We want a camera drone for first-time pilots, mostly kids and their parents, flying in living rooms and calm gardens. They'll hit walls and furniture, so it has to be a quadcopter with guards round the propellers. It shoots 720p video to a microSD card that they can pull out by hand. Plan on 100,000 a year. Factory cost should stay under 18 dollars, because the shops want it on the shelf at about 60.

It must run on the packs we already sell: 3.7 V, 500 mAh, 43 x 25 x 8.5 mm, with the two-pole JST RCY plug, swapped without tools. I want about six and a half minutes of hover from one pack. It also has to work with our 2.4 GHz handset out to 30 m. Aim for 130 g ready to fly. The gift box leaves room for 400 x 400 mm, and 80 mm high.

For knocks, take a wall at walking pace as 20 N pushed sideways into the guard from behind. The blades mustn't touch anything when that happens. Take a clumsy landing as 5 N up under one corner, with the camera staying off the floor. Pilots must be able to tell front from back in the air. A parent should be able to change a broken propeller with one small screwdriver. These things live in damp sheds over the winter, so nothing may work loose by spring. How you build it, and who makes what, is up to you.

## Design

**What the pack allows**

The pack sets the power budget. Hovering for 0.11 h (6.6 minutes) on 0.5 Ah allows 4.5 A at the very most, and about 4 A with some charge in reserve, so lift must be cheap in watts. Ideal hover power at a given weight is inversely proportional to rotor diameter, which calls for large, slow rotors.

The other load cases are 20 N sideways on the guard and 5 N up under one corner. The cost aim rules out brushless motors with their speed controllers, so the motors are brushed.

**Four rings, and how large**

Two layouts compete for the guard. A separate ring on each motor pod would move with its rotor, which is good for blade clearance. It also means four mouldings with their own fixings, and four hoops that don't brace each other. One moulding of four joined rings needs one tool and four screws, so it serves the cost. The price is that the ring moves against the rotor when it is pushed, and the gap must absorb that.

The box would allow rings of 200 mm. The chosen rings are 167 mm outside, on a 165 mm square of rotors. For the same section, bending grows with about the cube of diameter: (200/167)³ = 1.7. Larger rings would therefore need thicker walls, and mass is already tight. The bore is 150 mm and the blades sweep about 132 mm, which leaves 8.8 mm at the tips.

The guard is PP. ABS in the same walls would add about 6 g to its 38.7 g (density 1.05 against 0.9). The rings are channels, open below, with 1.1 mm walls, a 0.8 mm skin and zigzag ribs against twisting. Three runs of each rear duct wall are 1.7 mm thick, where a knock bends them most. The rings are plain, because fins, side pads and half wheels would add 3.5 g of mere styling.

**Turning a large propeller with a small motor**

An 8.5 x 20 mm coreless motor could drive a propeller of about 65 mm directly. That takes 132/65 = 2.0 times the ideal power and roughly halves the flight. One spur stage of 9 and 54 teeth, 6 to 1, lets the same motor turn the 132 mm propeller.

- **Hover:** about 4,900 rpm and 3.6 mN m at the rotor. The motor draws 3.6 / (6 x 0.9 x 0.66) + 0.1 = 1.1 A. Its supply is switched on for only part of the time, so the pack gives less than four times that on average.
- **Full throttle:** about 6,100 rpm. Torque rises with speed squared, to 3.6 x (6,100/4,900)² = 5.6 mN m. That is above the rated 5.4 and below the peak 8.5, so full throttle is for bursts, and the firmware must keep them short.
- **Tooth load at peak:** 8.5 / 10.8 = 0.8 N. In the moulded acetal wheel that is about 0.8 / (2.4 x 0.4 x 0.4) = 2 MPa of bending, against some 20 for long life.

The 2 mm stainless shaft runs in two flanged, oil-filled bronze bushes. It bottoms in blind bores in the wheel and the propeller adaptor, which leaves 0.3 mm of end float with nothing to set. A hexagon carries the torque into the propeller, and one screw holds the propeller down.

**Arms and chassis**

Each foot stands under its rotor, 116.7 mm from the middle. The lever to the chassis socket is 69.2 mm, so 5 N gives 346 N mm. A 3 mm square carbon tube with a 2 mm bore has a section modulus of 4.0 mm³ and sees 87 MPa, which is easy for pultruded carbon, at about 1,000. A solid ABS arm of the same width would see 77 MPa and yield at about 45. To match the tube's stiffness, an ABS arm would have to be over 7 mm square (2.3 GPa against about 100) and would stand in the downwash. So the tube is bought and cut to 54 mm.

The arms push into an ABS dish 92 mm across, and one screw pins each. Twin ribs carry the bending across the dish. Its rim rises from 6 to 15 mm at the four posts that hold the guard, because a leaning post uses up blade clearance.

**The pod**

A PA6 mount holds the motor, the bushes and the arm, so one moulding sets the gear centres at 12.6 mm. Nylon swells in a damp shed. The motor sleeve therefore grips on three ribs, 0.15 mm tight on the diameter, and springs between them. Two clips also hook over the can. A PA6 guard below surrounds the gears and ends in the foot.

**Battery and camera under the middle**

Stacked upward from the ground there are 6.6 mm of clearance, 11 mm of camera, a 1 mm cage floor, 8.5 mm of cell and 2.2 mm of squeezed foam. The chassis starts at 29.3 mm, and the dome tops out at 70 mm.

The cell slides in from the rear over a 0.5 mm lip on a springy tongue. Its last 11 mm stand clear of the walls, so it is pulled by its sides and not by its leads. The card stands 3.5 mm out of the camera's left wall, to be pinched.

**Electronics and leads**

The flight board floats on four silicone grommets, which keep motor vibration from the inertial sensor. A 31 mm wire is a quarter wave at 2.4 GHz and bends under the dome. A blocked motor would draw 8.6 A, so the board measures each motor's current. Its firmware, still to be written, must hold each to 2.5 A and stop all four after 0.3 s at that limit. It must also read the temperature sensor that is glued on the supply socket, and land the craft before the plug gets hot enough to burn.

Motor leads drop through a well in the mount, run under the arm inside a clear light cover, and rise through a window in the dish. Every opening passes the plug, so motors arrive with their plugs on. The nose light has a four-way plug that fits no other header.

**How the pieces are made**

At 100,000 a year, steel injection tools pay for every plastic piece made for this craft except the light cover and the foam pad.

- **Guard:** no slides, one sprue on the crown.
- **Chassis:** four slides, for the arm sockets.
- **Mount and gear guard:** one slide each.
- **Light cover:** one constant section, so it is extruded PC, sawn to length.
- **Rotor shaft:** headed from wire, knurled and ground.
- **Foam pad:** die cut.
- **Motors, pinions, bushes, camera module and plugs:** bought.

**Assembly and repair**

Each pod is built on the bench and pressed on its arm. The arm is then pushed into the chassis and pinned. Light covers, board, battery cage, camera and guard follow, then the propellers, and last the card and the battery. Four screws and the nose light's plug release the guard. The rotor shaft is captive, so a worn main gear is replaced with its mount.

**Check against the brief**

- **Size, 400 x 400 x 80 mm:** met, at 332 x 332 x 70.
- **Mass, 130 g:** missed. Airframe 123 g, rotors 4 x 3.7 g and armatures 4 x 0.5 g make 140 g, or about 143 g with leads. Most of the excess is in the guard, whose walls the 20 N push and the single sprue keep from being thinner. The ring stays named below will add to it; would the buyer accept the excess?
- **Hover time:** to be tested. 3.9 A x 0.11 h = 0.43 Ah, 86% of the pack. Full thrust is estimated at 220 g on a fresh charge, 1.5 times the weight, and 1.3 times near the end.
- **Existing pack, no tools:** met for fit (the bay is 43.6 mm long and at least 25.8 wide) and for swapping by hand, but missed for the plug's current. The plug is a weak spot: it is rated for a steady 3 A and carries 3.9 A in hover and 7.2 A at full throttle. Its maker must clear these currents, or the buyer agree to a stronger plug on the packs. Because the plug may run hot, the supply socket has a temperature sensor; tests with worn plugs must set its limit.
- **20 N on the guard:** to be tested. In the worst places the push is expected to take 6.6 mm of the blade clearance, and 136 mm propellers would keep only about 0.2 mm. A moulding this wide can stray by 0.6 mm (0.3% of the 192 mm from the middle to the far duct wall), and a tenth more bending than estimated takes another 0.7 mm. So the propellers are 132 mm, which keeps 2.2 mm, or 2.2 - 0.6 - 0.7 = 0.9 mm if both happen. They cost 3% more hover power, which the 3.9 A includes.
- **Guards round the propellers:** missed. The rings are soft vertically, at an estimated 22 mm per newton at the outer edge. The blade tips lie in the upper half of the ring, so 3 / 22 = 0.14 N presses it down past them and bares them to fingers. Each motor mount needs a stay to its ring, whose stiffness, mass and effect on the blade clearance have to be worked out.
- **5 N landing:** to be tested. The foot should rise about 3.3 mm, against 6.6 mm under the camera.
- **Handset to 30 m:** to be tested.
- **720p to a removable card:** met by the bought module.
- **Front from back:** met, with blue propellers and a nose light in front, and black propellers behind.
- **Propeller change:** met, one screw each.
- **Damp storage:** to be tested. About 0.08 mm of swelling would leave 0.07 mm of grip on the motor. In proportion, the arm and the bushes would keep 0.03 of their 0.06 mm, and creep loosens all three. Nothing else holds the arm in its mount, so its grip after a winter has to be worked out; if it is too weak, the joint needs a screw or glue.
- **Cost, 18 dollars:** not costed. Brushed motors, the one-piece guard and four pods that share their mouldings serve it, but prices for all pieces, tools and assembly have yet to be added up.

**Open points**

- Not yet in the model that follows: ring stays.
- They hold up its release, and so do the plug's rating and temperature limit, the firmware, the arm's grip in damp nylon, the costing and the buyer's answer on the mass.

design.py (build123d, millimetres) builds the pieces and their assembly, and ends with product, the parts list, where each made piece names the folder of its shop programs. Its other words: bodies: what moves as one, the first standing still; joins: how the copies of a body hold; joints: a tree, each at 0 in the pose drawn; couples: gears, screws, belts and cables; cables: drawn only; order: each copy with the way it comes from, and how far; show: about six seconds of the product at work; yearly: how many are made in a year; spec: the ratings, loads, sizes and flows of such a product; drives: what moves each axis; balances: it walks, flies, swims or balances. Part 1 of 2:

FILE: design.py
"""Toy camera quadcopter: four geared, brushed rotors in a one-piece guard. X points forward, Y to its left, Z up."""

import math

from build123d import *


# Skeleton
ROTOR_AT = 82.5  # each rotor axis from the middle, along x and along y
LIP_Z = 56  # top of the rings and of the propeller hubs
ARM_Z = 32  # axis of the arms
DECK_Z = 23  # underside of the motor mounts
REACH = ROTOR_AT * math.sqrt(2)
# name: heading of the arm, turning sense from above (1 is anticlockwise), heading of the blades
ROTORS = {"front left": (45, -1, 100), "front right": (-45, 1, 88), "rear right": (-135, -1, 137), "rear left": (135, 1, 127)}

# Mouldings and fits
DRAFT, FINE_DRAFT = 1, 0.7
SHUT_DRAFT = 3  # where the halves of a mould shut on each other
WALL, ROOT_R = 1, 0.4  # ROOT_R rounds the floors of pockets
LEAD_IN = 0.3
BUSH_PRESS, MOTOR_PRESS, PINION_PRESS, LED_PRESS = 0.06, 0.15, 0.015, 0.06  # interference, on the diameter
POD_PRESS, LENS_CRUSH = 0.06, 0.04  # interference of an arm in its mount, and of the lens holder between its ribs
KNURL_PRESS = 0.02  # under a knurl, whose ridges bite deeper
PLAY, SLIP = 0.1, 0.2  # clearance of mouldings: on one side; on a diameter
PLUG_PRESS = 0.02  # grip of a plug or card in its socket

# Thread-forming screws: thread, length, head diameter, head height, pilot and clearance hole
BODY_SCREW = dict(d=1.7, length=6, head=3.2, high=1.4, pilot=1.35, clear=2.1)
POD_SCREW = dict(d=1.4, length=6, head=2.7, high=1.15, pilot=1.1, clear=1.7)
ARM_SCREW = dict(POD_SCREW, length=8)
BOARD_SCREW = dict(d=1.7, length=4.5, head=5, high=0.8, pilot=1.35)
SHOULDER_D, SHOULDER_L = 2.4, 2.8  # of the board's screws
BOSS_D = 3.8
DRIVER_D = 4  # room for a PH0 blade

# Guard
RING_BORE_R, RING_R, RING_H = 75, 83.5, 6
RING_LIP, RING_SLOPE = 1, 15  # rounded lip of the duct wall; fall of the shoulder outside it
GUARD_WALL, GUARD_SKIN = 1.1, 0.8  # dome and upright walls; shoulders
FLOW_LEADER = 0.5  # a bevel in the root of each duct wall leads the melt round its ring
TRUSS_T, TRUSS_DRAFT = 0.8, 0.5  # zigzag ribs keep the open channels from twisting
BRIDGE_TRUSS = (50, 68, 83, 98, 114)  # where they meet the duct walls along a bridge
STOUT_WALL, STOUT_ARC, STOUT_AT = 1.7, 30, (35, 180, 235)  # thicker runs of the rear left duct wall, and their headings
CROTCH_R = 20
FLAT_R, FLAT_REACH = 86.5, 60  # the shoulders end in flats round the dome
DOME_R, DOME_RISE, DOME_SKIRT, DOME_BLEND = 40.5, 14, 1, 3
POST_AT = 44.5
GUARD_BOSS_Z = 46
NOSE_X, NOSE_Z, LUG_T, LUG_W = 122.2, 48.8, 2.5, 5.2
LED_CATCH, LED_STOP_L, LED_STOP_W = 0.22, 3, 1.4  # the prongs' barbs strip off the core
WIRE_RIBS, WIRE_RIB_W, WIRE_SLOT, WIRE_RIB_DROP = BRIDGE_TRUSS[1::2], 4, 1.1, 1.5
RING_TRUSS = (-58, 148, 28)  # zigzag under the front left ring: first angle, last angle, ribs; the other rings mirror it
RIM_Z = LIP_Z - RING_H

# Propeller
PROP_R, PROP_PITCH, PROP_EASE = 66, 80, 14.5  # the twist eases to flat inside PROP_EASE
LEADING, TRAILING_ROOT, TRAILING_TIP, SHOULDER_AT = 6.4, 11.3, 7.2, 16
ROOT_W, ROOT_AT, BLEND_AT, PROP_CORNER = 4.8, 4, 12, 2.5
ROOT_T, BLADE_T, EDGE_THINNING, CAMBER = 2.2, 0.9, 0.3, 0.05
HEAD_RECESS = 3
HUB_D, HUB_Z, HUB_FLOOR, HUB_MOUTH = 6.8, 45, 1.1, 5

# Drive
MODULE, PINION_TEETH, WHEEL_TEETH, PRESSURE_ANGLE = 0.4, 9, 54, 20
SHIFT, ADDENDUM, DEDENDUM, THINNING = 0.3, 0.9, 1.25, 0.05
CENTRES = MODULE * (PINION_TEETH + WHEEL_TEETH) / 2
RATIO = WHEEL_TEETH / PINION_TEETH
PINION_W = 3.5  # it is pressed on against a flat anvil, which stops it flush with the shaft's end
GEAR_W, GEAR_WEB, GEAR_RIM_R, GEAR_HUB_D = 2.4, 0.8, 9.2, 4.2
GEAR_HOLES, GEAR_HOLE_D, GEAR_HOLE_AT = 5, 5, 5.8
SHAFT_D, SHAFT_L, SHAFT_Z, SPIGOT_D, SHAFT_PLAY, SHAFT_CHAMFER = 2, 29, 18.3, 1.6, 0.03, 0.2
BUSH_D, BUSH_L, BUSH_FLANGE_D, BUSH_FLANGE_T, BUSH_CHAMFER = 3.5, 3, 4.5, 0.5, 0.1
END_FLOAT = 0.3  # what is left when both ends of the shaft bottom in their blind bores; the shaft's length holds to 0.1
BORE_FLOOR = 0.8  # of those bores, in main gear and adaptor
ADAPTOR_AF, ADAPTOR_TOP, COLLAR_D, COLLAR_H, HEX_PLAY = 4, 53.5, 5.4, 1.2, 0.1
MOTOR_D, MOTOR_L, MOTOR_RIM, MOTOR_CAP, MOTOR_NOSE, MOTOR_NOSE_H = 8.5, 20, 0.5, 0.4, 3, 0.5  # 8520 coreless motor
MOTOR_SHAFT, MOTOR_SHAFT_L, MOTOR_SHAFT_OUT, MOTOR_SHAFT_CHAMFER = 1, 22, 5, 0.1

# Motor mount and gear guard; x runs outward from the rotor axis
CAGE_R, TAIL_R, HOOP_W, HOOP_H, PLATE_END = 13.3, 4, 1.2, 2, -6
SPOKES, SPOKE_T, SPOKE_RISE = 3, 1.2, 7
TOWER_D, TOWER_TOP, TOWER_BORE = 5.8, 42.5, 2.9
SLEEVE_D, SLEEVE_TOP, PINION_HOLE = 11, 37, 5.2
SLEEVE_PLAY, GRIP_RIBS, GRIP_RIB_ARC = 0.1, 3, 12  # the sleeve springs between its ribs, and keeps its grip as the nylon swells
CLIP_W, CLIP_CATCH, CLIP_H, CLIP_GAP = 2, 0.4, 1.3, 0.15  # two tapered fingers hook over the motor's rim; CLIP_W is at the barb
MOUTH_X, ARM_SEAT, BLOCK_W, BLOCK_WALL = -36, 9, 6.6, 1.2
BLOCK_ROOF, RAMP_L, RAMP_FALL, BLOCK_EDGE = 2, 5, 1.1, 0.6  # the block's top slopes down to its mouth
WELL_W, KEEL_X = 4.2, -19  # the motor's plug passes down this well
POD_SCREW_Y, POD_BOSS_D, POD_BOSS_H = 6.7, 3.4, 4.5
PEG_AT, PEG_D, PEG_H, PEG_BOSS_D = 12.7, 1, 1.4, 2.6
TOE_W, TOE_CATCH, TOE_SWING = 3, 0.7, 9  # the gear guard hooks over the hoop's outer end
BASKET_H, LEG_W, LEG_T, KNEE, ANKLE, FOOT_R = 3, 2.6, 1.2, (12, 17), (2.7, 10.5), 2.2

# Arm and its light
ARM_W, ARM_BORE, ARM_CORNER, ARM_L = 3, 2, 0.15, 54  # pultruded carbon square tube 3 x 3, bore 2
SOCKET_MOUTH, ARM_HOLE, ARM_HOLE_AT = 3.7, 1.5, 3  # a cross hole near the inner end takes the arm's screw
STRIP_L, STRIP_T, STRIP_X, STRIP_PAD = 25, 0.8, -52.6, (-10.9, 0.55)
COVER_L, COVER_WALL, COVER_PLAY, COVER_HOOK, COVER_ROOM = 30, 0.8, 0.05, 0.5, 1
COVER_GRIP, COVER_CHANNEL = 0.04, 0.9  # each wall presses on the arm; the motor's leads lie between arm and strip
LED_D, LED_L, LED_FLANGE_D, LED_FLANGE_T, LED_LEG, LED_LEG_W, LED_PITCH = 3, 5.2, 3.8, 1, 4, 0.5, 2.54  # T-1 lamp

# Chassis
DISH_R, DISH_H = 46, 6
SOCKET_R = 47.5  # each arm's socket stands out of the rim
SOCKET_WALL, RIB_T, RIB_H, RIB_RAMP = 1.2, 1.1, 11, 13
CORNER_R, RELIEF_PITCH = 0.5, 2.4  # inside corners are rounded with half the wall, those of the arm sockets by reliefs
WEB_L = 2.6  # ties each of the board's bosses to the far rib
COMB_AT, COMB_W, COMB_SLOT, COMB_DEPTH = 22, 8.4, 1.2, 2.6  # grips the supply leads
POST_D, POST_FLOOR, POST_CUP = 6.5, 1.2, 1
GUSSET_H, GUSSET_REACH, GUSSET_T = 15, 24, 0.9  # the rim rises to each post, and keeps it upright when the guard is pushed
WINDOW_IN, WINDOW_OUT, WINDOW_ARC, WINDOW_R = 24, 41, 68, 2
FLOOR_Z = ARM_Z - ARM_W / 2 - SOCKET_WALL
ARM_END = REACH + MOUTH_X + ARM_SEAT - ARM_L
ARM_SCREW_AT = ARM_END + ARM_HOLE_AT

# Flight board
BOARD_L, BOARD_W, BOARD_T, BOARD_CORNER, BOARD_HOLE = 44, 40, 0.8, 3, 4
BOARD_HOLES = (36, 32)
BOARD_BOSS_D, BOARD_BOSS_Z = 4.6, FLOOR_Z + RIB_H + 0.5
CUSHION_T, CUSHION_D, CUSHION_BORE = 1.2, 6.5, 2.5  # grommet for a 4 mm hole: each flange, its diameter, the bore
BOARD_Z = BOARD_BOSS_Z + (SHOULDER_L - BOARD_T) / 2  # the board floats between the flanges, which the shoulders squeeze by a sixth
PIN_PITCH, PIN_D, PIN_HOLE, PIN_TAIL = 1.25, 0.32, 0.5, 2.2  # PicoBlade 53047 header and 51021 plug
HEADER_END, HEADER_W, HEADER_H, HEADER_WALL, HEADER_OFFSET, HEADER_DEPTH, PLUG_GRIP, KEY_W = 1.5, 3.2, 4.2, 0.5, -0.45, 3, 1.2, 0.8
# x, y and heading of each header on the board
MOTOR_HEADERS = [(19, 10, 90), (19, -10, 90), (-19, -10, -90), (-19, 10, -90)]
LIGHT_HEADERS = [(11.5, 17, 180), (11.5, -17, 0), (-11.5, -17, 0), (-11.5, 17, 180)]
NOSE_HEADER, CAMERA_HEADER = (19, 0, 90), (0, -17, 0)
NOSE_WAYS = 4  # the bare nose LED takes the two outer ways of a plug that fits no other header
SUPPLY_PADS, SUPPLY_HOLE = [(2.3, 17), (-2.3, 17)], 1.15  # plus, minus
SENSOR_PADS = [(5.6, 17), (6.9, 17)]
AERIAL_PAD, AERIAL_HOLE, AERIAL_CORE, AERIAL_D = (-19.5, 0), 0.6, 0.5, 0.9
AERIAL_L, AERIAL_UPRIGHT, AERIAL_BEND = 31, 12, 12  # a quarter wave at 2.4 GHz, bent under the dome

# Battery and its cage
CELL_L, CELL_W, CELL_T, CELL_X, CELL_EDGE, CELL_NOSE = 43, 25, 8.5, -6, 2, 0.8  # pack of a 752540 cell and its protection board
BAY_PLAY, BAY_WALL = 0.6, 1
TONGUE_W, BAY_LIP, BAY_LIP_L, LIP_RAMP = 12, 0.5, 3.4, 20  # a springy tongue of the floor, and its lip behind the cell
FOAM_L, FOAM_W, FOAM_T, FOAM_SQUEEZE = 16, 6, 3, 0.8  # soft open-cell polyurethane, which presses the cell down with 6 N at most
EAR_SCREWS, EAR_L, EAR_W, EAR_T, EAR_BOSS_H = (17, 33.4), 24, 39, 1.2, 5
COLUMN_Y, COLUMN_D, COLUMN_BORE, COLUMN_PEG = 15.4, 4.2, 1.8, 3.4
GRIP_L, GRIP_RAKE = 11, 2  # so much of the cell's tail stands clear of the walls, for finger and thumb
BAY_WINDOW, BAY_WINDOW_X = (20, 17), 1
BAY_Z = FLOOR_Z - (FOAM_T - FOAM_SQUEEZE) - CELL_T
RCY_L, RCY_W, RCY_T, RCY_WALL, RCY_DEPTH, RCY_OUT, RCY_PITCH = 18, 6.6, 4, 0.6, 7, 9, 2.5  # JST RCY plug pair, without its contacts
RCY_AT, RCY_HEADING = (-8, 57, 27), 170
SENSOR_L, SENSOR_W, SENSOR_T, SENSOR_X = 3, 2, 1.2, 14.5  # thermistor bead on the supply socket, over the contacts

# Camera
CAMERA_L, CAMERA_W, CAMERA_H, CAMERA_CORNER, CAMERA_EDGE, CAMERA_WALL = 40, 26, 11, 4, 1.6, 1
CAMERA_SCREWS, CAMERA_SEAT, CAMERA_LUG_D = [(5, 7.2), (5, -7.2)], -3.5, 5.9
MODULE_L, MODULE_W, MODULE_T, MODULE_X, MODULE_Z = 27, 23, 0.8, -4.5, -2.5
LENS_D, LENS_FRONT, LENS_GLASS, HOLDER_W, HOLDER_L, HOLDER_X, FLEX = 7, 21.5, 3, 8, 4.5, 12, (5, 0.2)
CRADLE_T, CRADLE_H, RUNNER_Y, LENS_PLAY = 1, 3, 2.5, 0.05  # the pocket of the lens holder
CARD_L, CARD_W, CARD_T, CARD_CORNER, CARD_X, CARD_Z = 15, 11, 1, 0.8, -10, -1.3  # microSD
CARD_OUT = 3.5  # it stands out of the left wall, clear of the cage, to be pinched
READER_L, READER_W, READER_T, CHIP_W, CHIP_T, CHIP_X = 11.5, 13, 1.8, 7, 0.9, 2
CAMERA_LEAD_X, CAMERA_NOTCH = -7, (3, 0.5)  # the notch pinches the three leads
CAMERA_Z = BAY_Z - BAY_WALL - CAMERA_H / 2
CARD_Y = CAMERA_W / 2 + CARD_OUT - CARD_L / 2

UP = (Align.CENTER, Align.CENTER, Align.MIN)
DOWN = (Align.CENTER, Align.CENTER, Align.MAX)


def lean(height, angle=DRAFT):
    return abs(height) * math.tan(math.radians(angle))


def polar(r, angle):
    return r * math.cos(math.radians(angle)), r * math.sin(math.radians(angle))


def turned(*profile):
    """A solid of revolution about Z through (r, z) points."""
    with BuildPart() as body:
        with BuildSketch(Plane.XZ):
            Polygon(*profile, align=None)
        revolve(axis=Axis.Z)
    return body.part


def peg(d, z0, z1, draft=DRAFT, tip=0):
    """A round boss or pin, d across at z0, that narrows toward z1 and ends in a chamfer of tip."""
    r, way = d / 2 - lean(z1 - z0, draft), math.copysign(1, z1 - z0)
    end = [(r, z1 - way * tip), (r - tip, z1)] if tip else [(r, z1)]
    return turned((0, z0), (d / 2, z0), *end, (0, z1))


def recess(d, z0, z1):
    """A drafted round pocket, d across at its mouth z0, with a rounded corner at its floor."""
    with BuildPart() as room:
        add(peg(d, z0, z1))
        fillet(room.edges().group_by(Axis.Z)[-(z1 > z0)], ROOT_R)
    return room.part


def bore(d, z0, z1, draft=0, mouth=LEAD_IN):
    """The room of a hole that is entered at z0, with its lead-in."""
    way = math.copysign(1, z1 - z0)
    return turned((0, z0), (d / 2 + mouth, z0), (d / 2, z0 + way * mouth), (d / 2 - lean(z1 - z0, draft), z1), (0, z1))


def pilot(screw, z0, z1):
    """The cored hole for a thread-forming screw, at its size half way down."""
    return bore(screw["pilot"] + lean(z1 - z0, FINE_DRAFT), z0, z1, FINE_DRAFT)


def drafted(plan, z0, z1, draft=DRAFT):
    """A sketch drawn from z0 to z1, narrowing on the way."""
    with BuildPart() as body:
        extrude(plan, amount=abs(z1 - z0), taper=draft)
        if z1 < z0:
            mirror(about=Plane.XY, mode=Mode.REPLACE)
    return body.part.moved(Pos(0, 0, z0))


def oblong(x0, x1, width, corner=0):
    with BuildSketch() as plan:
        with Locations(((x0 + x1) / 2, 0)):
            Rectangle(x1 - x0, width)
        if corner:
            fillet(plan.vertices(), corner)
    return plan.sketch


def sector(r0, r1, arc, corner=0):
    """Part of a ring, centred on +X."""
    with BuildSketch() as plan:
        with BuildLine():
            outer = CenterArc((0, 0), r1, -arc / 2, arc)
            inner = CenterArc((0, 0), r0, -arc / 2, arc)
            Line(outer @ 0, inner @ 0)
            Line(outer @ 1, inner @ 1)
        make_face()
        if corner:
            fillet(plan.vertices(), corner)
    return plan.sketch


def bar(plan, z0, z1, edge, draft=DRAFT):
    """A drafted block whose two long edges at z1 are rounded."""
    with BuildPart() as block:
        add(drafted(plan, z0, z1, draft))
        fillet(block.edges().filter_by(Axis.X).group_by(Axis.Z)[-(z1 > z0)], edge)
    return block.part


def shrunk(plan, inset):
    with BuildSketch() as smaller:
        add(plan)
        if inset:
            offset(amount=-inset, kind=Kind.INTERSECTION)
    return smaller.sketch


def arm_socket(depth, tight=0):
    """The room of an arm's end, entered at the origin along +X: a lead-in, and a straight square seat that aligns the arm and stops it."""
    with BuildPart() as room:
        with BuildSketch(Plane.YZ):
            Rectangle(SOCKET_MOUTH, SOCKET_MOUTH)
        extrude(amount=2 * LEAD_IN, taper=45)
        extrude(room.faces().sort_by(Axis.X)[0], amount=WALL)
        with BuildSketch(Plane.YZ):
            Rectangle(ARM_W - tight, ARM_W - tight)
        extrude(amount=depth)
    return room.part


# ---------------------------------------------------------------- guard

RING_PLACES = [Pos(*polar(REACH, heading)) for heading, _, _ in ROTORS.values()]


def shoulder_z(r):
    return LIP_Z - lean(r - RING_BORE_R - RING_LIP, RING_SLOPE)


def guard_plan(inset):
    swing = math.degrees(math.asin(ROTOR_AT / (RING_R + CROTCH_R)))  # where a ring runs into its crotch
    crotch = ROTOR_AT + polar(RING_R + CROTCH_R, swing)[0] - CROTCH_R - inset
    with BuildSketch() as plan:
        with BuildLine():
            for turn in range(0, 360, 90):
                ring = CenterArc(polar(REACH, turn + 45), RING_R - inset, turn - swing, 90 + 2 * swing)
                ThreePointArc(ring @ 1, polar(crotch, turn + 90), (ring @ 0).rotate(Axis.Z, 90))
        make_face()
    return plan.sketch


def dome(inset):
    r, top, edge = DOME_R - inset, LIP_Z + DOME_RISE - inset, LIP_Z + DOME_SKIRT - inset / 2
    with BuildPart() as cap:
        with BuildSketch(Plane.XZ) as profile:
            with BuildLine():
                brow = (r - lean(edge - RIM_Z), edge)
                Polyline(brow, (r, RIM_Z), (0, RIM_Z), (0, top))
                TangentArc((0, top), brow, tangent=(1, 0))
            make_face()
            fillet(profile.vertices().sort_by_distance((*brow, 0))[0], DOME_BLEND - inset)
        revolve(axis=Axis.Z)
    return cap.part


def shoulder(skin):
    """The cone that falls away from a duct, with its rounded lip; with a skin, the cone under it."""
    far, lip, drop = RING_R + CROTCH_R * 0.7, RING_BORE_R + RING_LIP, skin / math.cos(math.radians(RING_SLOPE))
    with BuildPart() as cone:
        with BuildSketch(Plane.XZ):
            with BuildLine():
                brim = (lip, LIP_Z - drop) if skin else (lip - RING_LIP, LIP_Z - RING_LIP)
                Polyline(brim, (0, brim[1]), (0, RIM_Z - 2), (far, RIM_Z - 2), (far, shoulder_z(far) - drop), (lip, LIP_Z - drop))
                if not skin:
                    TangentArc((lip, LIP_Z), brim, tangent=(-1, 0))
            make_face()
        revolve(axis=Axis.Z)
    return cone.part


def guard_body(wall=0, skin=0):
    """The guard as a solid, before its ducts are cut; with walls and a skin, the room under them."""
    with BuildPart() as body:
        with Locations(*RING_PLACES):
            add(shoulder(skin))
        add(peg(2 * FLAT_REACH, RIM_Z - 2, shoulder_z(FLAT_R) - skin))
        add(drafted(guard_plan(wall), RIM_Z, LIP_Z + 1), mode=Mode.INTERSECT)
        add(dome(wall))
    return body.part


def zigzag(nodes):
    """Drafted ribs from each point to the next, down to the rim's plane."""
    ribs = []
    for (x0, y0), (x1, y1) in zip(nodes, nodes[1:]):
        rib = drafted(oblong(0, math.hypot(x1 - x0, y1 - y0), TRUSS_T), LIP_Z, RIM_Z, TRUSS_DRAFT)
        ribs.append(rib.moved(Pos(x0, y0) * Rot(0, 0, math.degrees(math.atan2(y1 - y0, x1 - x0)))))
    return ribs


def trusses():
    """The ribs under the free arcs of the rings and under the four bridges."""
    inner, outer, ribs = RING_BORE_R + GUARD_WALL / 2, RING_R - GUARD_WALL / 2, []
    first, last, count = RING_TRUSS
    nodes = [polar(outer if k % 2 else inner, first + (last - first) * k / count) for k in range(count + 1)]
    for end in (1, -1):
        for side in (1, -1):
            ribs += zigzag([(end * (ROTOR_AT + u), side * (ROTOR_AT + v)) for u, v in nodes])
    aside = {x: ROTOR_AT - math.sqrt(inner**2 - (x - ROTOR_AT) ** 2) for x in (POST_AT, *BRIDGE_TRUSS)}
    bridge = zigzag([(x, (-1) ** k * aside[x]) for k, x in enumerate(BRIDGE_TRUSS)])
    bridge += zigzag([(POST_AT, aside[POST_AT]), (POST_AT, -aside[POST_AT])])  # a cross rib ties each screw boss to both duct walls
    return ribs + [rib.rotate(Axis.Z, 90 * k) for k in range(4) for rib in bridge]


def duct_pads():
    """What the rear rings' duct walls are thicker by, inside the channel, where a knock bends them most."""
    plan = sector(RING_BORE_R, RING_BORE_R + STOUT_WALL + lean(RING_H), STOUT_ARC)
    pad = drafted(plan, LIP_Z, RIM_Z)
    return [Pos(-ROTOR_AT, side * ROTOR_AT) * Rot(0, 0, side * heading) * pad for side in (1, -1) for heading in STOUT_AT]


def led_seat(length):
    """The keyhole into which the nose LED's barrel snaps from below, from the back of its lug forward."""
    neck, low = LED_D / 2 - LED_CATCH, NOSE_Z - LUG_W / 2 - PLAY
    with BuildPart() as room:
        with BuildSketch(Plane.YZ.offset(NOSE_X - PLAY)):
            with Locations((0, NOSE_Z)):
                Circle((LED_D - LED_PRESS) / 2)
            side = [(LED_D / 2 + PLAY, low), (neck, NOSE_Z - neck), (neck, NOSE_Z)]
            Polygon(*side, *[(-y, z) for y, z in side[::-1]], align=None)
        extrude(amount=length)
    return room.part


def make_guard():
    top, duct, root = LIP_Z + RING_H, RING_BORE_R + GUARD_WALL, LIP_Z - GUARD_SKIN
    with BuildPart() as room:
        add(guard_body(GUARD_WALL, GUARD_SKIN))
        with Locations(*RING_PLACES):
            add(turned((0, RIM_Z), (duct, RIM_Z), (duct + lean(RING_H), root - FLOW_LEADER), (duct + lean(RING_H) + FLOW_LEADER, root),
                       (duct + lean(top - RIM_Z) + FLOW_LEADER, top), (0, top)), mode=Mode.SUBTRACT)
        add(duct_pads(), mode=Mode.SUBTRACT)
        add(trusses(), mode=Mode.SUBTRACT)
    with BuildPart() as guard:
        add(guard_body())
        with Locations(*RING_PLACES):  # the four ducts
            add(peg(2 * RING_BORE_R, RIM_Z, top, -DRAFT), mode=Mode.SUBTRACT)
        add(room.part, mode=Mode.SUBTRACT)
        flat = shoulder_z(FLAT_R)
        with PolarLocations(POST_AT, 4):
            add(peg(BOSS_D + 2 * lean(flat - GUARD_BOSS_Z), flat - GUARD_SKIN / 2, GUARD_BOSS_Z, tip=LEAD_IN))
            add(pilot(BODY_SCREW, GUARD_BOSS_Z, flat + PLAY), mode=Mode.SUBTRACT)
        for x in WIRE_RIBS:  # forks that keep the nose light's leads under the front bridge
            roof = shoulder_z(math.hypot(ROTOR_AT, x - ROTOR_AT)) - PLAY
            with BuildSketch(Plane.XY.offset(RIM_Z - WIRE_RIB_DROP)):
                with Locations((x, 0)):
                    with GridLocations(0, (WIRE_RIB_W + WIRE_SLOT) / 2, 1, 2):
                        Rectangle(TRUSS_T, (WIRE_RIB_W - WIRE_SLOT) / 2)
            extrude(amount=roof - RIM_Z + WIRE_RIB_DROP, taper=-FINE_DRAFT)
        lug_top = shoulder_z(math.hypot(ROTOR_AT, NOSE_X + LUG_T - ROTOR_AT)) - PLAY
        add(drafted(oblong(NOSE_X, NOSE_X + LUG_T, LUG_W), lug_top, NOSE_Z - LUG_W / 2, FINE_DRAFT))
        add(led_seat(LUG_T + 2 * WALL), mode=Mode.SUBTRACT)
        stop = NOSE_X - LED_FLANGE_T - SLIP  # a rib between the LED's legs backs up its flange
        add(drafted(oblong(stop - LED_STOP_L, stop, LED_STOP_W), lug_top, NOSE_Z - WALL / 2, FINE_DRAFT))
    return guard.part


# ---------------------------------------------------------------- propeller

BLADE_STATIONS = range(-PROP_R - 9, PROP_R + 10, 5)


def blade_line(x, side):
    """Three (y, z) points across the blade at x, a little wider than its outline: side 1 is its back, -1 its face, 0 its camber line."""
    r = math.hypot(x, ROOT_W)
    trailing = TRAILING_ROOT + (TRAILING_TIP - TRAILING_ROOT) * (r - SHOULDER_AT) / (PROP_R - SHOULDER_AT)
    half, middle = (LEADING + trailing) / 2, (LEADING - trailing) / 2 * math.tanh(x / (2 * ROOT_AT))
    slope = PROP_PITCH / (2 * math.pi) * x / (x * x + PROP_EASE**2)
    thick = BLADE_T + (ROOT_T - BLADE_T) / (1 + (x / PROP_EASE) ** 2)
    points = []
    for u in (-1.2, 0, 1.2):
        y = middle + u * half
        points.append((y, LIP_Z - ROOT_T / 2 + slope * y - 2 * CAMBER * half * u * u + side * thick / 2 * (1 - EDGE_THINNING * u * u)))
    return points


def hex_drive(play, z0, z1):
    """The tapered hexagon between adaptor and propeller, ADAPTOR_AF across at the hub's mouth. It carries the torque; the screw takes only the lift."""
    with BuildSketch() as plan:
        RegularPolygon((ADAPTOR_AF + play) / 2 + lean(HUB_Z - z0, FINE_DRAFT), 6, major_radius=False)
    return drafted(plan.sketch, z0, z1, FINE_DRAFT)


def make_anticlockwise_propeller():
    with BuildPart() as prop:
        for x in BLADE_STATIONS:
            back, face = blade_line(x, 1), blade_line(x, -1)
            with BuildSketch(Plane.YZ.offset(x)):
                with BuildLine():
                    ThreePointArc(*back)
                    Line(back[2], face[2])
                    ThreePointArc(*face[::-1])
                    Line(face[0], back[0])
                make_face()
        loft()
        with BuildSketch() as plan:
            blade = [(ROOT_AT, -ROOT_W), (SHOULDER_AT, -TRAILING_ROOT), (PROP_R, -TRAILING_TIP), (PROP_R, LEADING), (BLEND_AT, LEADING)]
            Polygon(*blade, *[(-x, -y) for x, y in blade], align=None)
            fillet(plan.vertices(), PROP_CORNER)
        extrude(amount=2 * LIP_Z, mode=Mode.INTERSECT)
        add(peg(HUB_D, LIP_Z - ROOT_T / 2, HUB_Z, FINE_DRAFT))
        add(hex_drive(HEX_PLAY, HUB_Z, ADAPTOR_TOP), mode=Mode.SUBTRACT)
        add(turned((0, HUB_Z), (HUB_MOUTH / 2, HUB_Z), (0, HUB_Z + HUB_MOUTH / 2)), mode=Mode.SUBTRACT)  # lead-in
        with Locations((0, 0, ADAPTOR_TOP + HUB_FLOOR)):
            Cylinder(HEAD_RECESS / 2, 2 * ROOT_T, align=UP, mode=Mode.SUBTRACT)
            Cylinder(POD_SCREW["clear"] / 2, 2 * HUB_FLOOR, align=DOWN, mode=Mode.SUBTRACT)
    return prop.part


def make_clockwise_propeller():
    with BuildPart() as prop:
        add(make_anticlockwise_propeller())
        mirror(about=Plane.XZ, mode=Mode.REPLACE)
    return prop.part


# ---------------------------------------------------------------- drive

GEAR_TOP = DECK_Z - BUSH_FLANGE_T - END_FLOAT / 2
ADAPTOR_Z = TOWER_TOP + BUSH_FLANGE_T + END_FLOAT / 2
MOTOR_Z = DECK_Z + WALL
PINION_Z = MOTOR_Z - MOTOR_SHAFT_OUT
SHAFT_TOP = SHAFT_Z + SHAFT_L


def gear_plan(teeth, shift):
    """Involute spur teeth, the first one on +X."""
    angle, pitch_r = math.radians(PRESSURE_ANGLE), MODULE * teeth / 2
    base, tip, root = pitch_r * math.cos(angle), pitch_r + MODULE * (ADDENDUM + shift), pitch_r - MODULE * (DEDENDUM - shift)
    involute = lambda a: math.tan(a) - a
    at_base = (math.pi / 2 + 2 * shift * math.tan(angle) - THINNING / MODULE) / teeth + involute(angle)
    half = lambda r: math.degrees(at_base - involute(math.acos(min(base / r, 1))))
    start = max(base, root)
    with BuildSketch() as plan:
        with BuildLine():
            for k in range(teeth):
                middle, step = 360 * k / teeth, 360 / teeth
                for side in (-1, 1):
                    ThreePointArc(*(polar(r, middle + side * half(r)) for r in (start, (start + tip) / 2, tip)))
                    if root < base:
                        Line(*(polar(r, middle + side * half(r)) for r in (root, base)))
                Line(polar(tip, middle - half(tip)), polar(tip, middle + half(tip)))
                Line(polar(root, middle + half(root)), polar(root, middle + step - half(root)))
        make_face()
    return plan.sketch


def make_pinion():
    with BuildPart() as pinion:
        extrude(gear_plan(PINION_TEETH, SHIFT), amount=PINION_W, dir=(0, 0, 1))
        add(bore(MOTOR_SHAFT - PINION_PRESS, PINION_W, 0, mouth=LEAD_IN / 2), mode=Mode.SUBTRACT)
    return pinion.part


def make_main_gear():
    depth = (GEAR_W - GEAR_WEB) / 2
    with BuildPart() as gear:
        extrude(gear_plan(WHEEL_TEETH, -SHIFT), amount=GEAR_W, dir=(0, 0, -1))
        add(recess(2 * GEAR_RIM_R, 0, -depth), mode=Mode.SUBTRACT)
        add(recess(2 * GEAR_RIM_R, -GEAR_W, depth - GEAR_W), mode=Mode.SUBTRACT)
        add(peg(GEAR_HUB_D, -GEAR_W / 2, 0))
        add(peg(GEAR_HUB_D, -GEAR_W / 2, SHAFT_Z - BORE_FLOOR - GEAR_TOP))
        with PolarLocations(GEAR_HOLE_AT, GEAR_HOLES):
            Hole(GEAR_HOLE_D / 2)
        add(bore(SHAFT_D - SHAFT_PLAY - KNURL_PRESS, 0, SHAFT_Z - GEAR_TOP), mode=Mode.SUBTRACT)
    return gear.part


def shaft_profile(d):
    """A journal of diameter d, knurled at its foot for the gear, and a knurled spigot for the adaptor."""
    # the knurls' ridges are not drawn
    r, spigot, step, c = d / 2, SPIGOT_D / 2, ADAPTOR_Z - SHAFT_Z, SHAFT_CHAMFER
    return [(0, 0), (r - c, 0), (r, c), (r, step - 2 * c), (spigot, step), (spigot, SHAFT_L - c), (spigot - c, SHAFT_L), (0, SHAFT_L)]


def make_rotor_shaft():
    with BuildPart() as shaft:
        with BuildSketch(Plane.XZ):
            Polygon(*shaft_profile(SHAFT_D - SHAFT_PLAY), align=None)
        revolve(axis=Axis.Z)
    return shaft.part


def make_adaptor():
    with BuildPart() as adaptor:
        add(peg(COLLAR_D, ADAPTOR_Z, ADAPTOR_Z + COLLAR_H))
        add(hex_drive(0, ADAPTOR_Z + COLLAR_H, ADAPTOR_TOP))
        chamfer(adaptor.faces().sort_by(Axis.Z)[-1].edges(), LEAD_IN)
        add(bore(SPIGOT_D - KNURL_PRESS, ADAPTOR_Z, SHAFT_TOP), mode=Mode.SUBTRACT)
        add(pilot(POD_SCREW, ADAPTOR_TOP, SHAFT_TOP + BORE_FLOOR), mode=Mode.SUBTRACT)
    return adaptor.part


def make_bush():
    with BuildPart() as bush:
        Cylinder(BUSH_FLANGE_D / 2, BUSH_FLANGE_T, align=UP)
        Cylinder(BUSH_D / 2, BUSH_L - BUSH_FLANGE_T, align=DOWN)
        Hole(SHAFT_D / 2)
        rims = bush.edges().filter_by(GeomType.CIRCLE).group_by(Axis.Z)
        chamfer(rims[0] + rims[-1], BUSH_CHAMFER)
    return bush.part


def make_motor_can():
    with BuildPart() as can:
        Cylinder(MOTOR_D / 2, MOTOR_L, align=DOWN)
        fillet(can.edges().group_by(Axis.Z)[-1], MOTOR_CAP)
        Cylinder(MOTOR_NOSE / 2, MOTOR_NOSE_H, align=UP)
        with Locations((0, 0, -MOTOR_L)):
            Cylinder(MOTOR_D / 2 - MOTOR_RIM, 2 * MOTOR_CAP, mode=Mode.SUBTRACT)  # the brush cap lies inside the rolled rim
        with Locations((0, 0, MOTOR_SHAFT_OUT)):
            Cylinder(MOTOR_SHAFT / 2 + SHAFT_PLAY, MOTOR_SHAFT_L + WALL, align=DOWN, mode=Mode.SUBTRACT)
    return can.part


def make_motor_shaft():
    with BuildPart() as shaft:
        with Locations((0, 0, MOTOR_SHAFT_OUT)):
            Cylinder(MOTOR_SHAFT / 2, MOTOR_SHAFT_L, align=DOWN)
        chamfer(shaft.edges().group_by(Axis.Z)[-1], MOTOR_SHAFT_CHAMFER)
    return shaft.part


# ---------------------------------------------------------------- pod

POD_SCREWS = [(-CENTRES, POD_SCREW_Y), (-CENTRES, -POD_SCREW_Y)]
PEGS = [polar(PEG_AT, side * 360 / SPOKES) for side in (1, -1)]
RIM_GAP_Z = MOTOR_Z + MOTOR_L + CLIP_GAP
BLOCK_Z = ARM_Z - ARM_W / 2 - BLOCK_WALL
SEAT_X = MOUTH_X + ARM_SEAT


def teardrop(inset):
    """The outline round main gear and pinion."""
    big, small = CAGE_R - inset, TAIL_R - inset
    angle = 90 + math.degrees(math.asin((big - small) / CENTRES))
    (ax, ay), (bx, by) = polar(big, angle), polar(small, angle)
    with BuildSketch() as plan:
        with BuildLine():
            ThreePointArc((ax, -ay), (big, 0), (ax, ay))
            Line((ax, ay), (bx - CENTRES, by))
            ThreePointArc((bx - CENTRES, by), (-small - CENTRES, 0), (bx - CENTRES, -by))
            Line((bx - CENTRES, -by), (ax, -ay))
        make_face()
    return plan.sketch


def under_block(width):
    """What lies under the arm socket and its sloping keel."""
    with BuildPart() as wedge:
        with BuildSketch(Plane.XZ):
            Polygon((2 * MOUTH_X, DECK_Z), (KEEL_X, DECK_Z), (SEAT_X, BLOCK_Z), (2 * MOUTH_X, BLOCK_Z), align=None)
        extrude(amount=width / 2, both=True)
    return wedge.part


def wire_well():
    return drafted(oblong(SEAT_X + WALL, -CENTRES - SLEEVE_D / 2 - PLAY, WELL_W, WALL / 2), SLEEVE_TOP, DECK_Z, FINE_DRAFT)


def motor_pocket():
    """The room of an 8.5 mm motor can: a drafted bore whose straight ribs grip it, each with a ramp at the mouth."""
    grip, mouth = (MOTOR_D - MOTOR_PRESS) / 2, MOTOR_D + SLEEVE_PLAY + 2 * lean(SLEEVE_TOP - MOTOR_Z, FINE_DRAFT)
    with BuildPart() as rib:
        with BuildSketch(Plane.XZ):
            Polygon((grip, MOTOR_Z), (MOTOR_D, MOTOR_Z), (MOTOR_D, SLEEVE_TOP), (mouth / 2 + PLAY, SLEEVE_TOP - LEAD_IN), (grip, SLEEVE_TOP - 1.5 * WALL), align=None)
        revolve(axis=Axis.Z, revolution_arc=GRIP_RIB_ARC)
    with BuildPart() as room:
        add(bore(mouth, SLEEVE_TOP, MOTOR_Z, FINE_DRAFT, LEAD_IN / 2))
        with PolarLocations(0, GRIP_RIBS, -GRIP_RIB_ARC / 2):
            add(rib.part, mode=Mode.SUBTRACT)
    return room.part


def clip_pair(*profile):
    """A ring of (r, z) points round the motor, cut down to a tapered band across it."""
    band = oblong(-SLEEVE_D, SLEEVE_D, CLIP_W + 2 * lean(RIM_GAP_Z - DECK_Z, SHUT_DRAFT))
    with BuildPart() as pair:
        add(turned(*profile))
        add(drafted(band, DECK_Z, RIM_GAP_Z + CLIP_H, SHUT_DRAFT).rotate(Axis.Z, 90), mode=Mode.INTERSECT)
    return pair.part.moved(Pos(-CENTRES, 0)).solids()


def motor_clips():
    tip, root, top = MOTOR_D / 2 - CLIP_CATCH, SLEEVE_TOP - WALL, RIM_GAP_Z + CLIP_H
    outside = lambda z: SLEEVE_D / 2 - lean(z - DECK_Z, FINE_DRAFT)
    return clip_pair((tip, root), (outside(root), root), (outside(top), top), (MOTOR_D / 2 + SLIP, top), (tip, RIM_GAP_Z + LEAD_IN))


def clip_windows():
    """The ways of the two steel wedges that form the clips' undersides; at the floor they open into the pinion's hole."""
    inner, outer, taper = MOTOR_D / 2 - CLIP_CATCH - PLAY, MOTOR_D / 2 + PLAY, lean(RIM_GAP_Z - DECK_Z, FINE_DRAFT)
    return clip_pair((PINION_HOLE / 2 - LEAD_IN, DECK_Z), (outer + taper, DECK_Z), (outer, RIM_GAP_Z), (inner, RIM_GAP_Z))


def mount_socket():
    return arm_socket(ARM_SEAT, POD_PRESS).moved(Pos(MOUTH_X, 0, ARM_Z))


def make_motor_mount():
    roof, mouth = ARM_Z + ARM_W / 2 + BLOCK_ROOF, MOUTH_X - PLAY
    with BuildPart() as block:
        add(bar(oblong(mouth, -CENTRES, BLOCK_W), DECK_Z, roof, BLOCK_EDGE, FINE_DRAFT))
        with BuildSketch(Plane.XZ):
            Polygon((mouth, roof - RAMP_FALL), (mouth + 2 * RAMP_L, roof + RAMP_FALL), (mouth, roof + RAMP_FALL), align=None)
        extrude(amount=BLOCK_W, both=True, mode=Mode.SUBTRACT)
        add(under_block(2 * BLOCK_W), mode=Mode.SUBTRACT)
        add(wire_well(), mode=Mode.SUBTRACT)
        add(mount_socket(), mode=Mode.SUBTRACT)
    with BuildPart() as spoke:
        with BuildSketch(Plane.XZ):
            Polygon((0, DECK_Z), (PEG_AT, DECK_Z), (PEG_AT, DECK_Z + HOOP_H - LEAD_IN), (CAGE_R / 2, DECK_Z + HOOP_H + WALL), (0, DECK_Z + SPOKE_RISE + HOOP_H), align=None)
        extrude(amount=SPOKE_T, both=True)
        add(drafted(oblong(-WALL, CAGE_R, SPOKE_T), DECK_Z, SLEEVE_TOP, FINE_DRAFT), mode=Mode.INTERSECT)
    with BuildPart() as mount:
        add(drafted(teardrop(0), DECK_Z, DECK_Z + HOOP_H))
        add(drafted(teardrop(HOOP_W), DECK_Z + HOOP_H, MOTOR_Z, 0), mode=Mode.SUBTRACT)
        with BuildSketch(Plane.XY.offset(DECK_Z)):  # open over the gear, a floor under the motor
            add(teardrop(HOOP_W))
            add(oblong(PLATE_END, 2 * CAGE_R, 4 * CAGE_R), mode=Mode.INTERSECT)
        extrude(amount=HOOP_H, mode=Mode.SUBTRACT)
        with PolarLocations(0, SPOKES):
            add(spoke.part)
        add(peg(TOWER_D, DECK_Z, TOWER_TOP, FINE_DRAFT))
        add(drafted(oblong(-CENTRES, 0, SPOKE_T), DECK_Z, SLEEVE_TOP - WALL, FINE_DRAFT))
        add(block.part)
        with Locations((-CENTRES, 0)):
            add(peg(SLEEVE_D, DECK_Z, SLEEVE_TOP, FINE_DRAFT))
        with Locations(*POD_SCREWS):
            add(peg(POD_BOSS_D, DECK_Z, DECK_Z + POD_BOSS_H))
            add(pilot(POD_SCREW, DECK_Z, DECK_Z + POD_BOSS_H), mode=Mode.SUBTRACT)
        with Locations(*PEGS):
            add(peg(PEG_BOSS_D, DECK_Z, DECK_Z + HOOP_H))
            add(bore(PEG_D + SLIP, DECK_Z, DECK_Z + HOOP_H, mouth=LEAD_IN / 2), mode=Mode.SUBTRACT)
        with Locations((-CENTRES, 0)):
            add(motor_pocket(), mode=Mode.SUBTRACT)
            add(peg(PINION_HOLE, MOTOR_Z, DECK_Z), mode=Mode.SUBTRACT)
        add(motor_clips())
        add(clip_windows(), mode=Mode.SUBTRACT)
        for mouth, way in ((DECK_Z, 1), (TOWER_TOP, -1)):  # bush seats, and the relief between them
            add(bore(BUSH_D - BUSH_PRESS, mouth, mouth + way * (BUSH_L - BUSH_FLANGE_T + 2 * PLAY), mouth=LEAD_IN / 2), mode=Mode.SUBTRACT)
            add(peg(TOWER_BORE, mouth, (DECK_Z + TOWER_TOP) / 2, FINE_DRAFT), mode=Mode.SUBTRACT)
    return mount.part


def bowl(inset):
    """The body of revolution on which the gear guard's legs and foot lie."""
    top = DECK_Z - BASKET_H
    with BuildPart() as body:
        with BuildSketch(Plane.XZ) as profile:
            Polygon((0, inset), (FOOT_R - inset, inset), (ANKLE[0] - inset, ANKLE[1] + inset * 0.6), (KNEE[0] - inset * 0.8, KNEE[1] + inset * 0.7),
                    (CAGE_R - lean(BASKET_H) - inset - PLAY, top), (0, top), align=None)
            corners = profile.vertices().filter_by(lambda v: v.X > 0 and v.Y < top - PLAY).sort_by(Axis.Y)
            fillet(corners[1:], 2 * WALL)
            fillet(profile.vertices().filter_by(lambda v: v.X > 0).sort_by(Axis.Y)[0], 1.5 * WALL - inset)
        revolve(axis=Axis.Z)
    return body.part


def basket_room():
    return drafted(teardrop(HOOP_W), DECK_Z, DECK_Z - BASKET_H)


def make_gear_guard():
    with BuildPart() as guard:
        add(bowl(0))
        add(bowl(LEG_T), mode=Mode.SUBTRACT)
        with BuildSketch():
            Circle(ANKLE[0] + WALL)
            with PolarLocations(0, SPOKES):
                Rectangle(2 * CAGE_R, LEG_W, align=(Align.MIN, Align.CENTER))
        extrude(amount=DECK_Z, mode=Mode.INTERSECT)
        with BuildPart() as hoop:
            add(drafted(teardrop(0), DECK_Z, DECK_Z - BASKET_H))
            add(basket_room(), mode=Mode.SUBTRACT)
        with Locations(*POD_SCREWS):
            add(peg(POD_BOSS_D, DECK_Z, DECK_Z - BASKET_H))
            add(peg(POD_SCREW["clear"], DECK_Z, DECK_Z - BASKET_H, 0), mode=Mode.SUBTRACT)
        with Locations(*PEGS):
            add(peg(PEG_D, DECK_Z, DECK_Z + PEG_H, 0, tip=LEAD_IN))
        with BuildSketch(Plane.XZ):  # the toe hook
            back, tip, lip = CAGE_R + CLIP_GAP + WALL, CAGE_R - TOE_CATCH, DECK_Z + HOOP_H + CLIP_GAP
            Polygon((CAGE_R - WALL / 2, DECK_Z - BASKET_H), (CAGE_R, DECK_Z - BASKET_H), (back, DECK_Z - WALL), (back, lip + WALL / 2), (back - WALL / 2, lip + WALL),
                    (tip, lip + WALL), (tip, lip), (back - WALL, lip), (back - WALL, DECK_Z), (CAGE_R - WALL / 2, DECK_Z), align=None)
        extrude(amount=TOE_W / 2, both=True)
    return guard.part


def make_arm():
    with BuildPart() as arm:
        with BuildSketch(Plane.YZ):
            RectangleRounded(ARM_W, ARM_W, ARM_CORNER)
            Circle(ARM_BORE / 2, mode=Mode.SUBTRACT)
        extrude(amount=-ARM_L)
        with Locations((ARM_HOLE_AT - ARM_L, 0)):
            Hole(ARM_HOLE / 2)
    return arm.part

def make_light_strip():
    with BuildPart() as strip:
        Box(STRIP_L, ARM_W, STRIP_T, align=UP)
    return strip.part


def cover_section():
    """(y, z) about the arm's axis: barbs that hook over the arm, walls that grip it, a channel for the motor's leads, a slot for the strip, and room for its LEDs."""
    grip, top, ledge = ARM_W / 2 - COVER_GRIP, ARM_W / 2 + COVER_PLAY, -ARM_W / 2
    outer, hook, slot = ARM_W / 2 + COVER_WALL, ARM_W / 2 - COVER_HOOK, ARM_W / 2 + COVER_PLAY
    back = ledge - COVER_CHANNEL
    face = back - STRIP_T - 2 * COVER_PLAY
    floor = face - COVER_ROOM
    side = [(outer - COVER_WALL, floor - COVER_WALL), (outer, floor), (outer, top + COVER_WALL / 2), (grip + LEAD_IN, top + COVER_WALL), (grip, top + COVER_WALL),
            (hook, top + LEAD_IN), (hook, top), (grip, top), (grip, ledge), (hook, ledge), (hook, back), (slot, back), (slot, face), (hook, face), (hook, floor)]
    return side + [(-y, z) for y, z in side[::-1]]


def make_light_cover():
    with BuildPart() as cover:
        with BuildSketch(Plane.YZ):
            Polygon(*cover_section(), align=None)
        extrude(amount=COVER_L / 2, both=True)
    return cover.part


def make_nose_led():
    with BuildPart() as led:
        Cylinder(LED_D / 2, LED_L, align=UP)
        fillet(led.edges().group_by(Axis.Z)[-1], LED_D / 2 - 0.05)
        Cylinder(LED_FLANGE_D / 2, LED_FLANGE_T, align=UP)
        with GridLocations(LED_PITCH, 0, 2, 1):
            Box(LED_LEG_W, LED_LEG_W, LED_LEG, align=DOWN)
    return led.part


# ---------------------------------------------------------------- chassis, battery and board

COLUMNS = [(0, COLUMN_Y), (0, -COLUMN_Y)]
BAY_FRONT, BAY_REAR = CELL_X + CELL_L / 2 + BAY_PLAY / 2, CELL_X - CELL_L / 2 - BAY_PLAY / 2 - BAY_LIP_L
POST_SEAT = GUARD_BOSS_Z - POST_FLOOR
BOARD_PILOT_Z = BOARD_BOSS_Z - BOARD_SCREW["length"] - WALL / 2
WALLS_END = CELL_X - CELL_L / 2 + GRIP_L


def chassis_sockets():
    """Push fits: with its screw out, an arm pulls from the chassis by hand, pod and all."""
    with BuildPart() as socket:
        add(arm_socket(SOCKET_R - ARM_END))
        with BuildSketch(Plane.YZ):  # round reliefs take the notch out of the corners; the arm bears on the flats between them
            with GridLocations(RELIEF_PITCH, RELIEF_PITCH, 2, 2):
                Circle(CORNER_R)
        extrude(amount=SOCKET_R - ARM_END)
    return [socket.part.moved(Rot(0, 0, heading) * Pos(SOCKET_R, 0, ARM_Z) * Rot(0, 0, 180)) for heading, _, _ in ROTORS.values()]


def root_corners(part, z):
    """The corners in which ribs and bosses stand on a floor at z, and those that rise from it between them."""
    return part.edges().filter_by(lambda edge: abs(edge.bounding_box().min.Z - z) < PLAY / 10)


def dish():
    """A floor, and a rim that rises to each post."""
    top, peak = FLOOR_Z + DISH_H, FLOOR_Z + GUSSET_H
    side = [(DISH_R + WALL, FLOOR_Z), (DISH_R + WALL, top), (GUSSET_REACH, top), (POST_D / 2 + WALL, peak)]
    with BuildPart() as outline:
        for plane in (Plane.XZ, Plane.YZ):
            with BuildSketch(plane):
                Polygon(*side, *[(-x, z) for x, z in side[::-1]], align=None)
            extrude(amount=DISH_R + WALL, both=True)
    with BuildPart() as body:
        add(peg(2 * DISH_R, FLOOR_Z, peak, FINE_DRAFT))
        add(peg(2 * (DISH_R - lean(GUSSET_H, FINE_DRAFT) - GUSSET_T), peak, FLOOR_Z + WALL, FINE_DRAFT), mode=Mode.SUBTRACT)
        add(outline.part, mode=Mode.INTERSECT)
    return body.part


def make_chassis():
    inside, top, crest = FLOOR_Z + WALL, FLOOR_Z + DISH_H, FLOOR_Z + RIB_H
    beam = ARM_W + 2 * SOCKET_WALL
    channel, roof = beam - 2 * RIB_T, ARM_Z + ARM_W / 2 + SOCKET_WALL
    with BuildPart() as chassis:
        with PolarLocations(0, 2, 45, 180):  # twin ribs carry each arm's moment across the dish
            add(bar(oblong(WALL / 2 - DISH_R, DISH_R - WALL / 2, beam), inside, crest, ROOT_R, FINE_DRAFT))
        with PolarLocations(0, 4, 45):
            add(drafted(oblong(beam / 2, ARM_END - WALL, channel), crest, inside, FINE_DRAFT), mode=Mode.SUBTRACT)
            add(drafted(oblong(ARM_END - 2 * WALL, DISH_R - 1.5 * WALL, channel), crest, roof, FINE_DRAFT), mode=Mode.SUBTRACT)
        add(drafted(oblong(-channel / 2, channel / 2, channel), crest, inside, FINE_DRAFT).rotate(Axis.Z, 45), mode=Mode.SUBTRACT)
        with PolarLocations(math.hypot(*BOARD_HOLES) / 2, 4, 45):  # a web across each channel, at the board's boss
            add(drafted(oblong(-WEB_L / 2, WEB_L / 2, beam - RIB_T), inside, crest, FINE_DRAFT))
        add(turned((DISH_R - RIB_RAMP, crest), (DISH_R - 2 * WALL, top), (DISH_R, top), (DISH_R, crest)), mode=Mode.SUBTRACT)  # they run down to the rim
        add(dish())
        with PolarLocations(POST_AT, 4):
            add(peg(POST_D, FLOOR_Z, GUARD_BOSS_Z + POST_CUP, FINE_DRAFT))
        with GridLocations(*BOARD_HOLES, 2, 2):
            add(peg(BOARD_BOSS_D + 2 * lean(BOARD_BOSS_Z - FLOOR_Z, FINE_DRAFT), FLOOR_Z, BOARD_BOSS_Z, FINE_DRAFT))
        with GridLocations(*EAR_SCREWS, 2, 2):
            add(peg(BOSS_D, inside, FLOOR_Z + EAR_BOSS_H))
        with Locations((0, COMB_AT)):
            add(drafted(oblong(-COMB_W / 2, COMB_W / 2, SOCKET_WALL), inside, top, FINE_DRAFT))
        fillet(root_corners(chassis.part, inside), CORNER_R)
        for sides in ((1, 1), (1, -1), (-1, -1), (-1, 1)):  # over each arm's socket
            fillet(root_corners(chassis.part, roof).filter_by(lambda edge: all(v * side > 0 for v, side in zip(edge.center(), sides))), CORNER_R)
        with PolarLocations(0, 4, 45):
            add(bar(oblong(DISH_R - WALL, SOCKET_R + PLAY, beam), FLOOR_Z, roof, ROOT_R, FINE_DRAFT))
        with PolarLocations(ARM_SCREW_AT, 4, 45):  # one screw from below pins each arm
            add(peg(BOSS_D, roof, FLOOR_Z + ARM_SCREW["length"] + LEAD_IN))
            add(peg(ARM_SCREW["clear"], FLOOR_Z, ARM_Z, 0), mode=Mode.SUBTRACT)
            add(pilot(ARM_SCREW, FLOOR_Z + ARM_SCREW["length"] + LEAD_IN, ARM_Z), mode=Mode.SUBTRACT)
        with Locations(*((x, COMB_AT) for x, _ in SUPPLY_PADS)):
            add(drafted(oblong(-COMB_SLOT / 2, COMB_SLOT / 2, 2 * SOCKET_WALL), top, top - COMB_DEPTH), mode=Mode.SUBTRACT)
        with BuildSketch(Plane.XY.offset(FLOOR_Z)):  # lightening windows, through which the leads rise with their plugs on
            with PolarLocations(0, 4):
                add(sector(WINDOW_IN, WINDOW_OUT, WINDOW_ARC, WINDOW_R))
            with Locations(*COLUMNS):
                Circle((COLUMN_PEG + SLIP) / 2)
        extrude(amount=WALL + CORNER_R, mode=Mode.SUBTRACT)
        add(chassis_sockets(), mode=Mode.SUBTRACT)
        with PolarLocations(POST_AT, 4):  # the posts are hollow, each with a cup for a boss of the guard
            add(peg(DRIVER_D + 2 * lean(POST_SEAT - FLOOR_Z, FINE_DRAFT), FLOOR_Z, POST_SEAT, FINE_DRAFT), mode=Mode.SUBTRACT)
            add(bore(BOSS_D + 2 * SLIP, GUARD_BOSS_Z + POST_CUP, GUARD_BOSS_Z), mode=Mode.SUBTRACT)
            add(peg(BODY_SCREW["clear"], POST_SEAT, GUARD_BOSS_Z, 0), mode=Mode.SUBTRACT)
        with GridLocations(*BOARD_HOLES, 2, 2):
            add(pilot(BOARD_SCREW, BOARD_BOSS_Z, BOARD_PILOT_Z), mode=Mode.SUBTRACT)
            add(peg(BOARD_BOSS_D - 2 * WALL + SLIP, FLOOR_Z, BOARD_PILOT_Z - WALL, FINE_DRAFT), mode=Mode.SUBTRACT)  # cored from below
        with GridLocations(*EAR_SCREWS, 2, 2):
            add(pilot(BODY_SCREW, FLOOR_Z, FLOOR_Z + EAR_BOSS_H), mode=Mode.SUBTRACT)
    return chassis.part


def bay_body():
    """The battery cage before it is hollowed."""
    return bar(oblong(BAY_REAR, BAY_FRONT + BAY_WALL + lean(FLOOR_Z - BAY_Z), CELL_W + 2 * (BAY_PLAY + BAY_WALL)), FLOOR_Z, BAY_Z - BAY_WALL, ROOT_R + BAY_WALL)


def behind_walls(rear, width):
    """What lies behind the raked ends of the cage's walls."""
    bottom = BAY_Z - BAY_WALL
    with BuildPart() as room:
        with BuildSketch(Plane.XZ):
            Polygon((rear, bottom), (WALLS_END, bottom), (WALLS_END + GRIP_RAKE, FLOOR_Z), (rear, FLOOR_Z), align=None)
        extrude(amount=width / 2, both=True)
    return room.part


def cell_grip():
    """What the cage lacks beside the cell's tail, so that the cell is drawn out by its sides and not by its leads: only the tongue is left."""
    with BuildPart() as room:
        add(behind_walls(BAY_REAR - WALL, EAR_W))
        add(drafted(oblong(BAY_REAR, 0, TONGUE_W, WINDOW_R), BAY_Z - BAY_WALL, FLOOR_Z), mode=Mode.SUBTRACT)
    return room.part


def make_battery_cage():
    bottom = BAY_Z - BAY_WALL
    with BuildPart() as cage:
        add(bay_body())
        add(drafted(oblong(-EAR_L / 2, EAR_L / 2, EAR_W, WINDOW_R), FLOOR_Z, FLOOR_Z - EAR_T))
        with Locations(*COLUMNS):  # the camera screws into their feet, and their heads locate in the chassis
            add(peg(COLUMN_D, FLOOR_Z, bottom, FINE_DRAFT))
            add(peg(COLUMN_PEG, FLOOR_Z, FLOOR_Z + WALL, 0, tip=LEAD_IN / 2))
            add(pilot(BODY_SCREW, bottom, bottom + BODY_SCREW["length"]), mode=Mode.SUBTRACT)
            add(peg(COLUMN_BORE, FLOOR_Z + WALL, bottom + BODY_SCREW["length"], FINE_DRAFT), mode=Mode.SUBTRACT)
        add(bar(oblong(BAY_REAR - WALL, BAY_FRONT + lean(FLOOR_Z - BAY_Z), CELL_W + 2 * BAY_PLAY), FLOOR_Z, BAY_Z, ROOT_R), mode=Mode.SUBTRACT)
        add(cell_grip(), mode=Mode.SUBTRACT)
        with BuildSketch(Plane.XZ):  # the lip behind the cell, with a ramp on each side
            first, last, run = BAY_REAR + LEAD_IN, BAY_REAR + BAY_LIP_L, lean(BAY_LIP, 90 - LIP_RAMP)
            Polygon((first, BAY_Z), (last, BAY_Z), (last - run, BAY_Z + BAY_LIP), (first + run, BAY_Z + BAY_LIP), align=None)
        extrude(amount=TONGUE_W / 2 - WINDOW_R, both=True)
        with BuildSketch(Plane.XY.offset(bottom)):
            with Locations((BAY_WINDOW_X, 0)):
                RectangleRounded(*BAY_WINDOW, WINDOW_R)
        extrude(amount=BAY_WALL, mode=Mode.SUBTRACT)
        with GridLocations(*EAR_SCREWS, 2, 2):
            add(peg(BODY_SCREW["clear"], FLOOR_Z, FLOOR_Z - EAR_T, 0), mode=Mode.SUBTRACT)
    return cage.part


def make_battery_pad():
    with BuildPart() as pad:
        with BuildSketch():
            RectangleRounded(FOAM_L, FOAM_W, WINDOW_R)
        extrude(amount=FOAM_T)
    return pad.part


def make_battery():
    with BuildPart() as cell:
        Box(CELL_L, CELL_W, CELL_T, align=UP)
        fillet(cell.edges().filter_by(Axis.X), CELL_EDGE)
        chamfer(cell.faces().sort_by(Axis.X)[-1].edges(), CELL_NOSE)
    return cell.part


def make_supply_socket():
    with BuildPart() as socket:
        with BuildSketch(Plane.YZ) as section:
            Rectangle(RCY_W, RCY_T)
            chamfer(section.vertices().group_by(Axis.Y)[-1], RCY_WALL)  # the key
        extrude(amount=RCY_L)
        with BuildSketch(Plane.YZ.offset(RCY_L)) as pocket:
            Rectangle(RCY_W - 2 * RCY_WALL, RCY_T - 2 * RCY_WALL)
            chamfer(pocket.vertices().group_by(Axis.Y)[-1], RCY_WALL)
        extrude(amount=-RCY_DEPTH, mode=Mode.SUBTRACT)
    return socket.part


def make_supply_plug():
    with BuildPart() as plug:
        with BuildSketch(Plane.YZ) as nose:
            Rectangle(RCY_W - 2 * RCY_WALL + PLUG_PRESS, RCY_T - 2 * RCY_WALL + PLUG_PRESS)
            chamfer(nose.vertices().group_by(Axis.Y)[-1], RCY_WALL)
        extrude(amount=-RCY_DEPTH)
        with BuildSketch(Plane.YZ):
            RectangleRounded(RCY_W, RCY_T, RCY_WALL)
        extrude(amount=RCY_OUT)
    return plug.part


def make_plug_sensor():
    with BuildPart() as sensor:
        Box(SENSOR_L, SENSOR_W, SENSOR_T, align=UP)
        fillet(sensor.edges().group_by(Axis.Z)[-1], ROOT_R)
    return sensor.part


def header_place(x, y, heading):
    return Pos(x, y) * Rot(0, 0, heading)


def make_flight_board():
    with BuildPart() as board:
        with BuildSketch():
            RectangleRounded(BOARD_L, BOARD_W, BOARD_CORNER)
            with GridLocations(*BOARD_HOLES, 2, 2):
                Circle(BOARD_HOLE / 2, mode=Mode.SUBTRACT)
            for headers, ways in (([*MOTOR_HEADERS, *LIGHT_HEADERS], 2), ([CAMERA_HEADER], 3), ([NOSE_HEADER], NOSE_WAYS)):
                with Locations(*(header_place(*header) for header in headers)):
                    with GridLocations(PIN_PITCH, 0, ways, 1):
                        Circle(PIN_HOLE / 2, mode=Mode.SUBTRACT)
            with Locations(*SUPPLY_PADS):
                Circle(SUPPLY_HOLE / 2, mode=Mode.SUBTRACT)
            with Locations(*SENSOR_PADS):
                Circle(PIN_HOLE / 2, mode=Mode.SUBTRACT)
            with Locations(AERIAL_PAD):
                Circle(AERIAL_HOLE / 2, mode=Mode.SUBTRACT)
        extrude(amount=BOARD_T)
    return board.part


def make_aerial():
    with BuildPart() as aerial:
        with BuildLine(Plane.XZ):
            upright = Line((0, 0), (0, AERIAL_UPRIGHT))
            JernArc(upright @ 1, upright % 1, AERIAL_BEND, -math.degrees((AERIAL_L - AERIAL_UPRIGHT) / AERIAL_BEND))
        with BuildSketch():
            Circle(AERIAL_D / 2)
        sweep()
        Cylinder(AERIAL_CORE / 2, PIN_TAIL, align=DOWN)
    return aerial.part
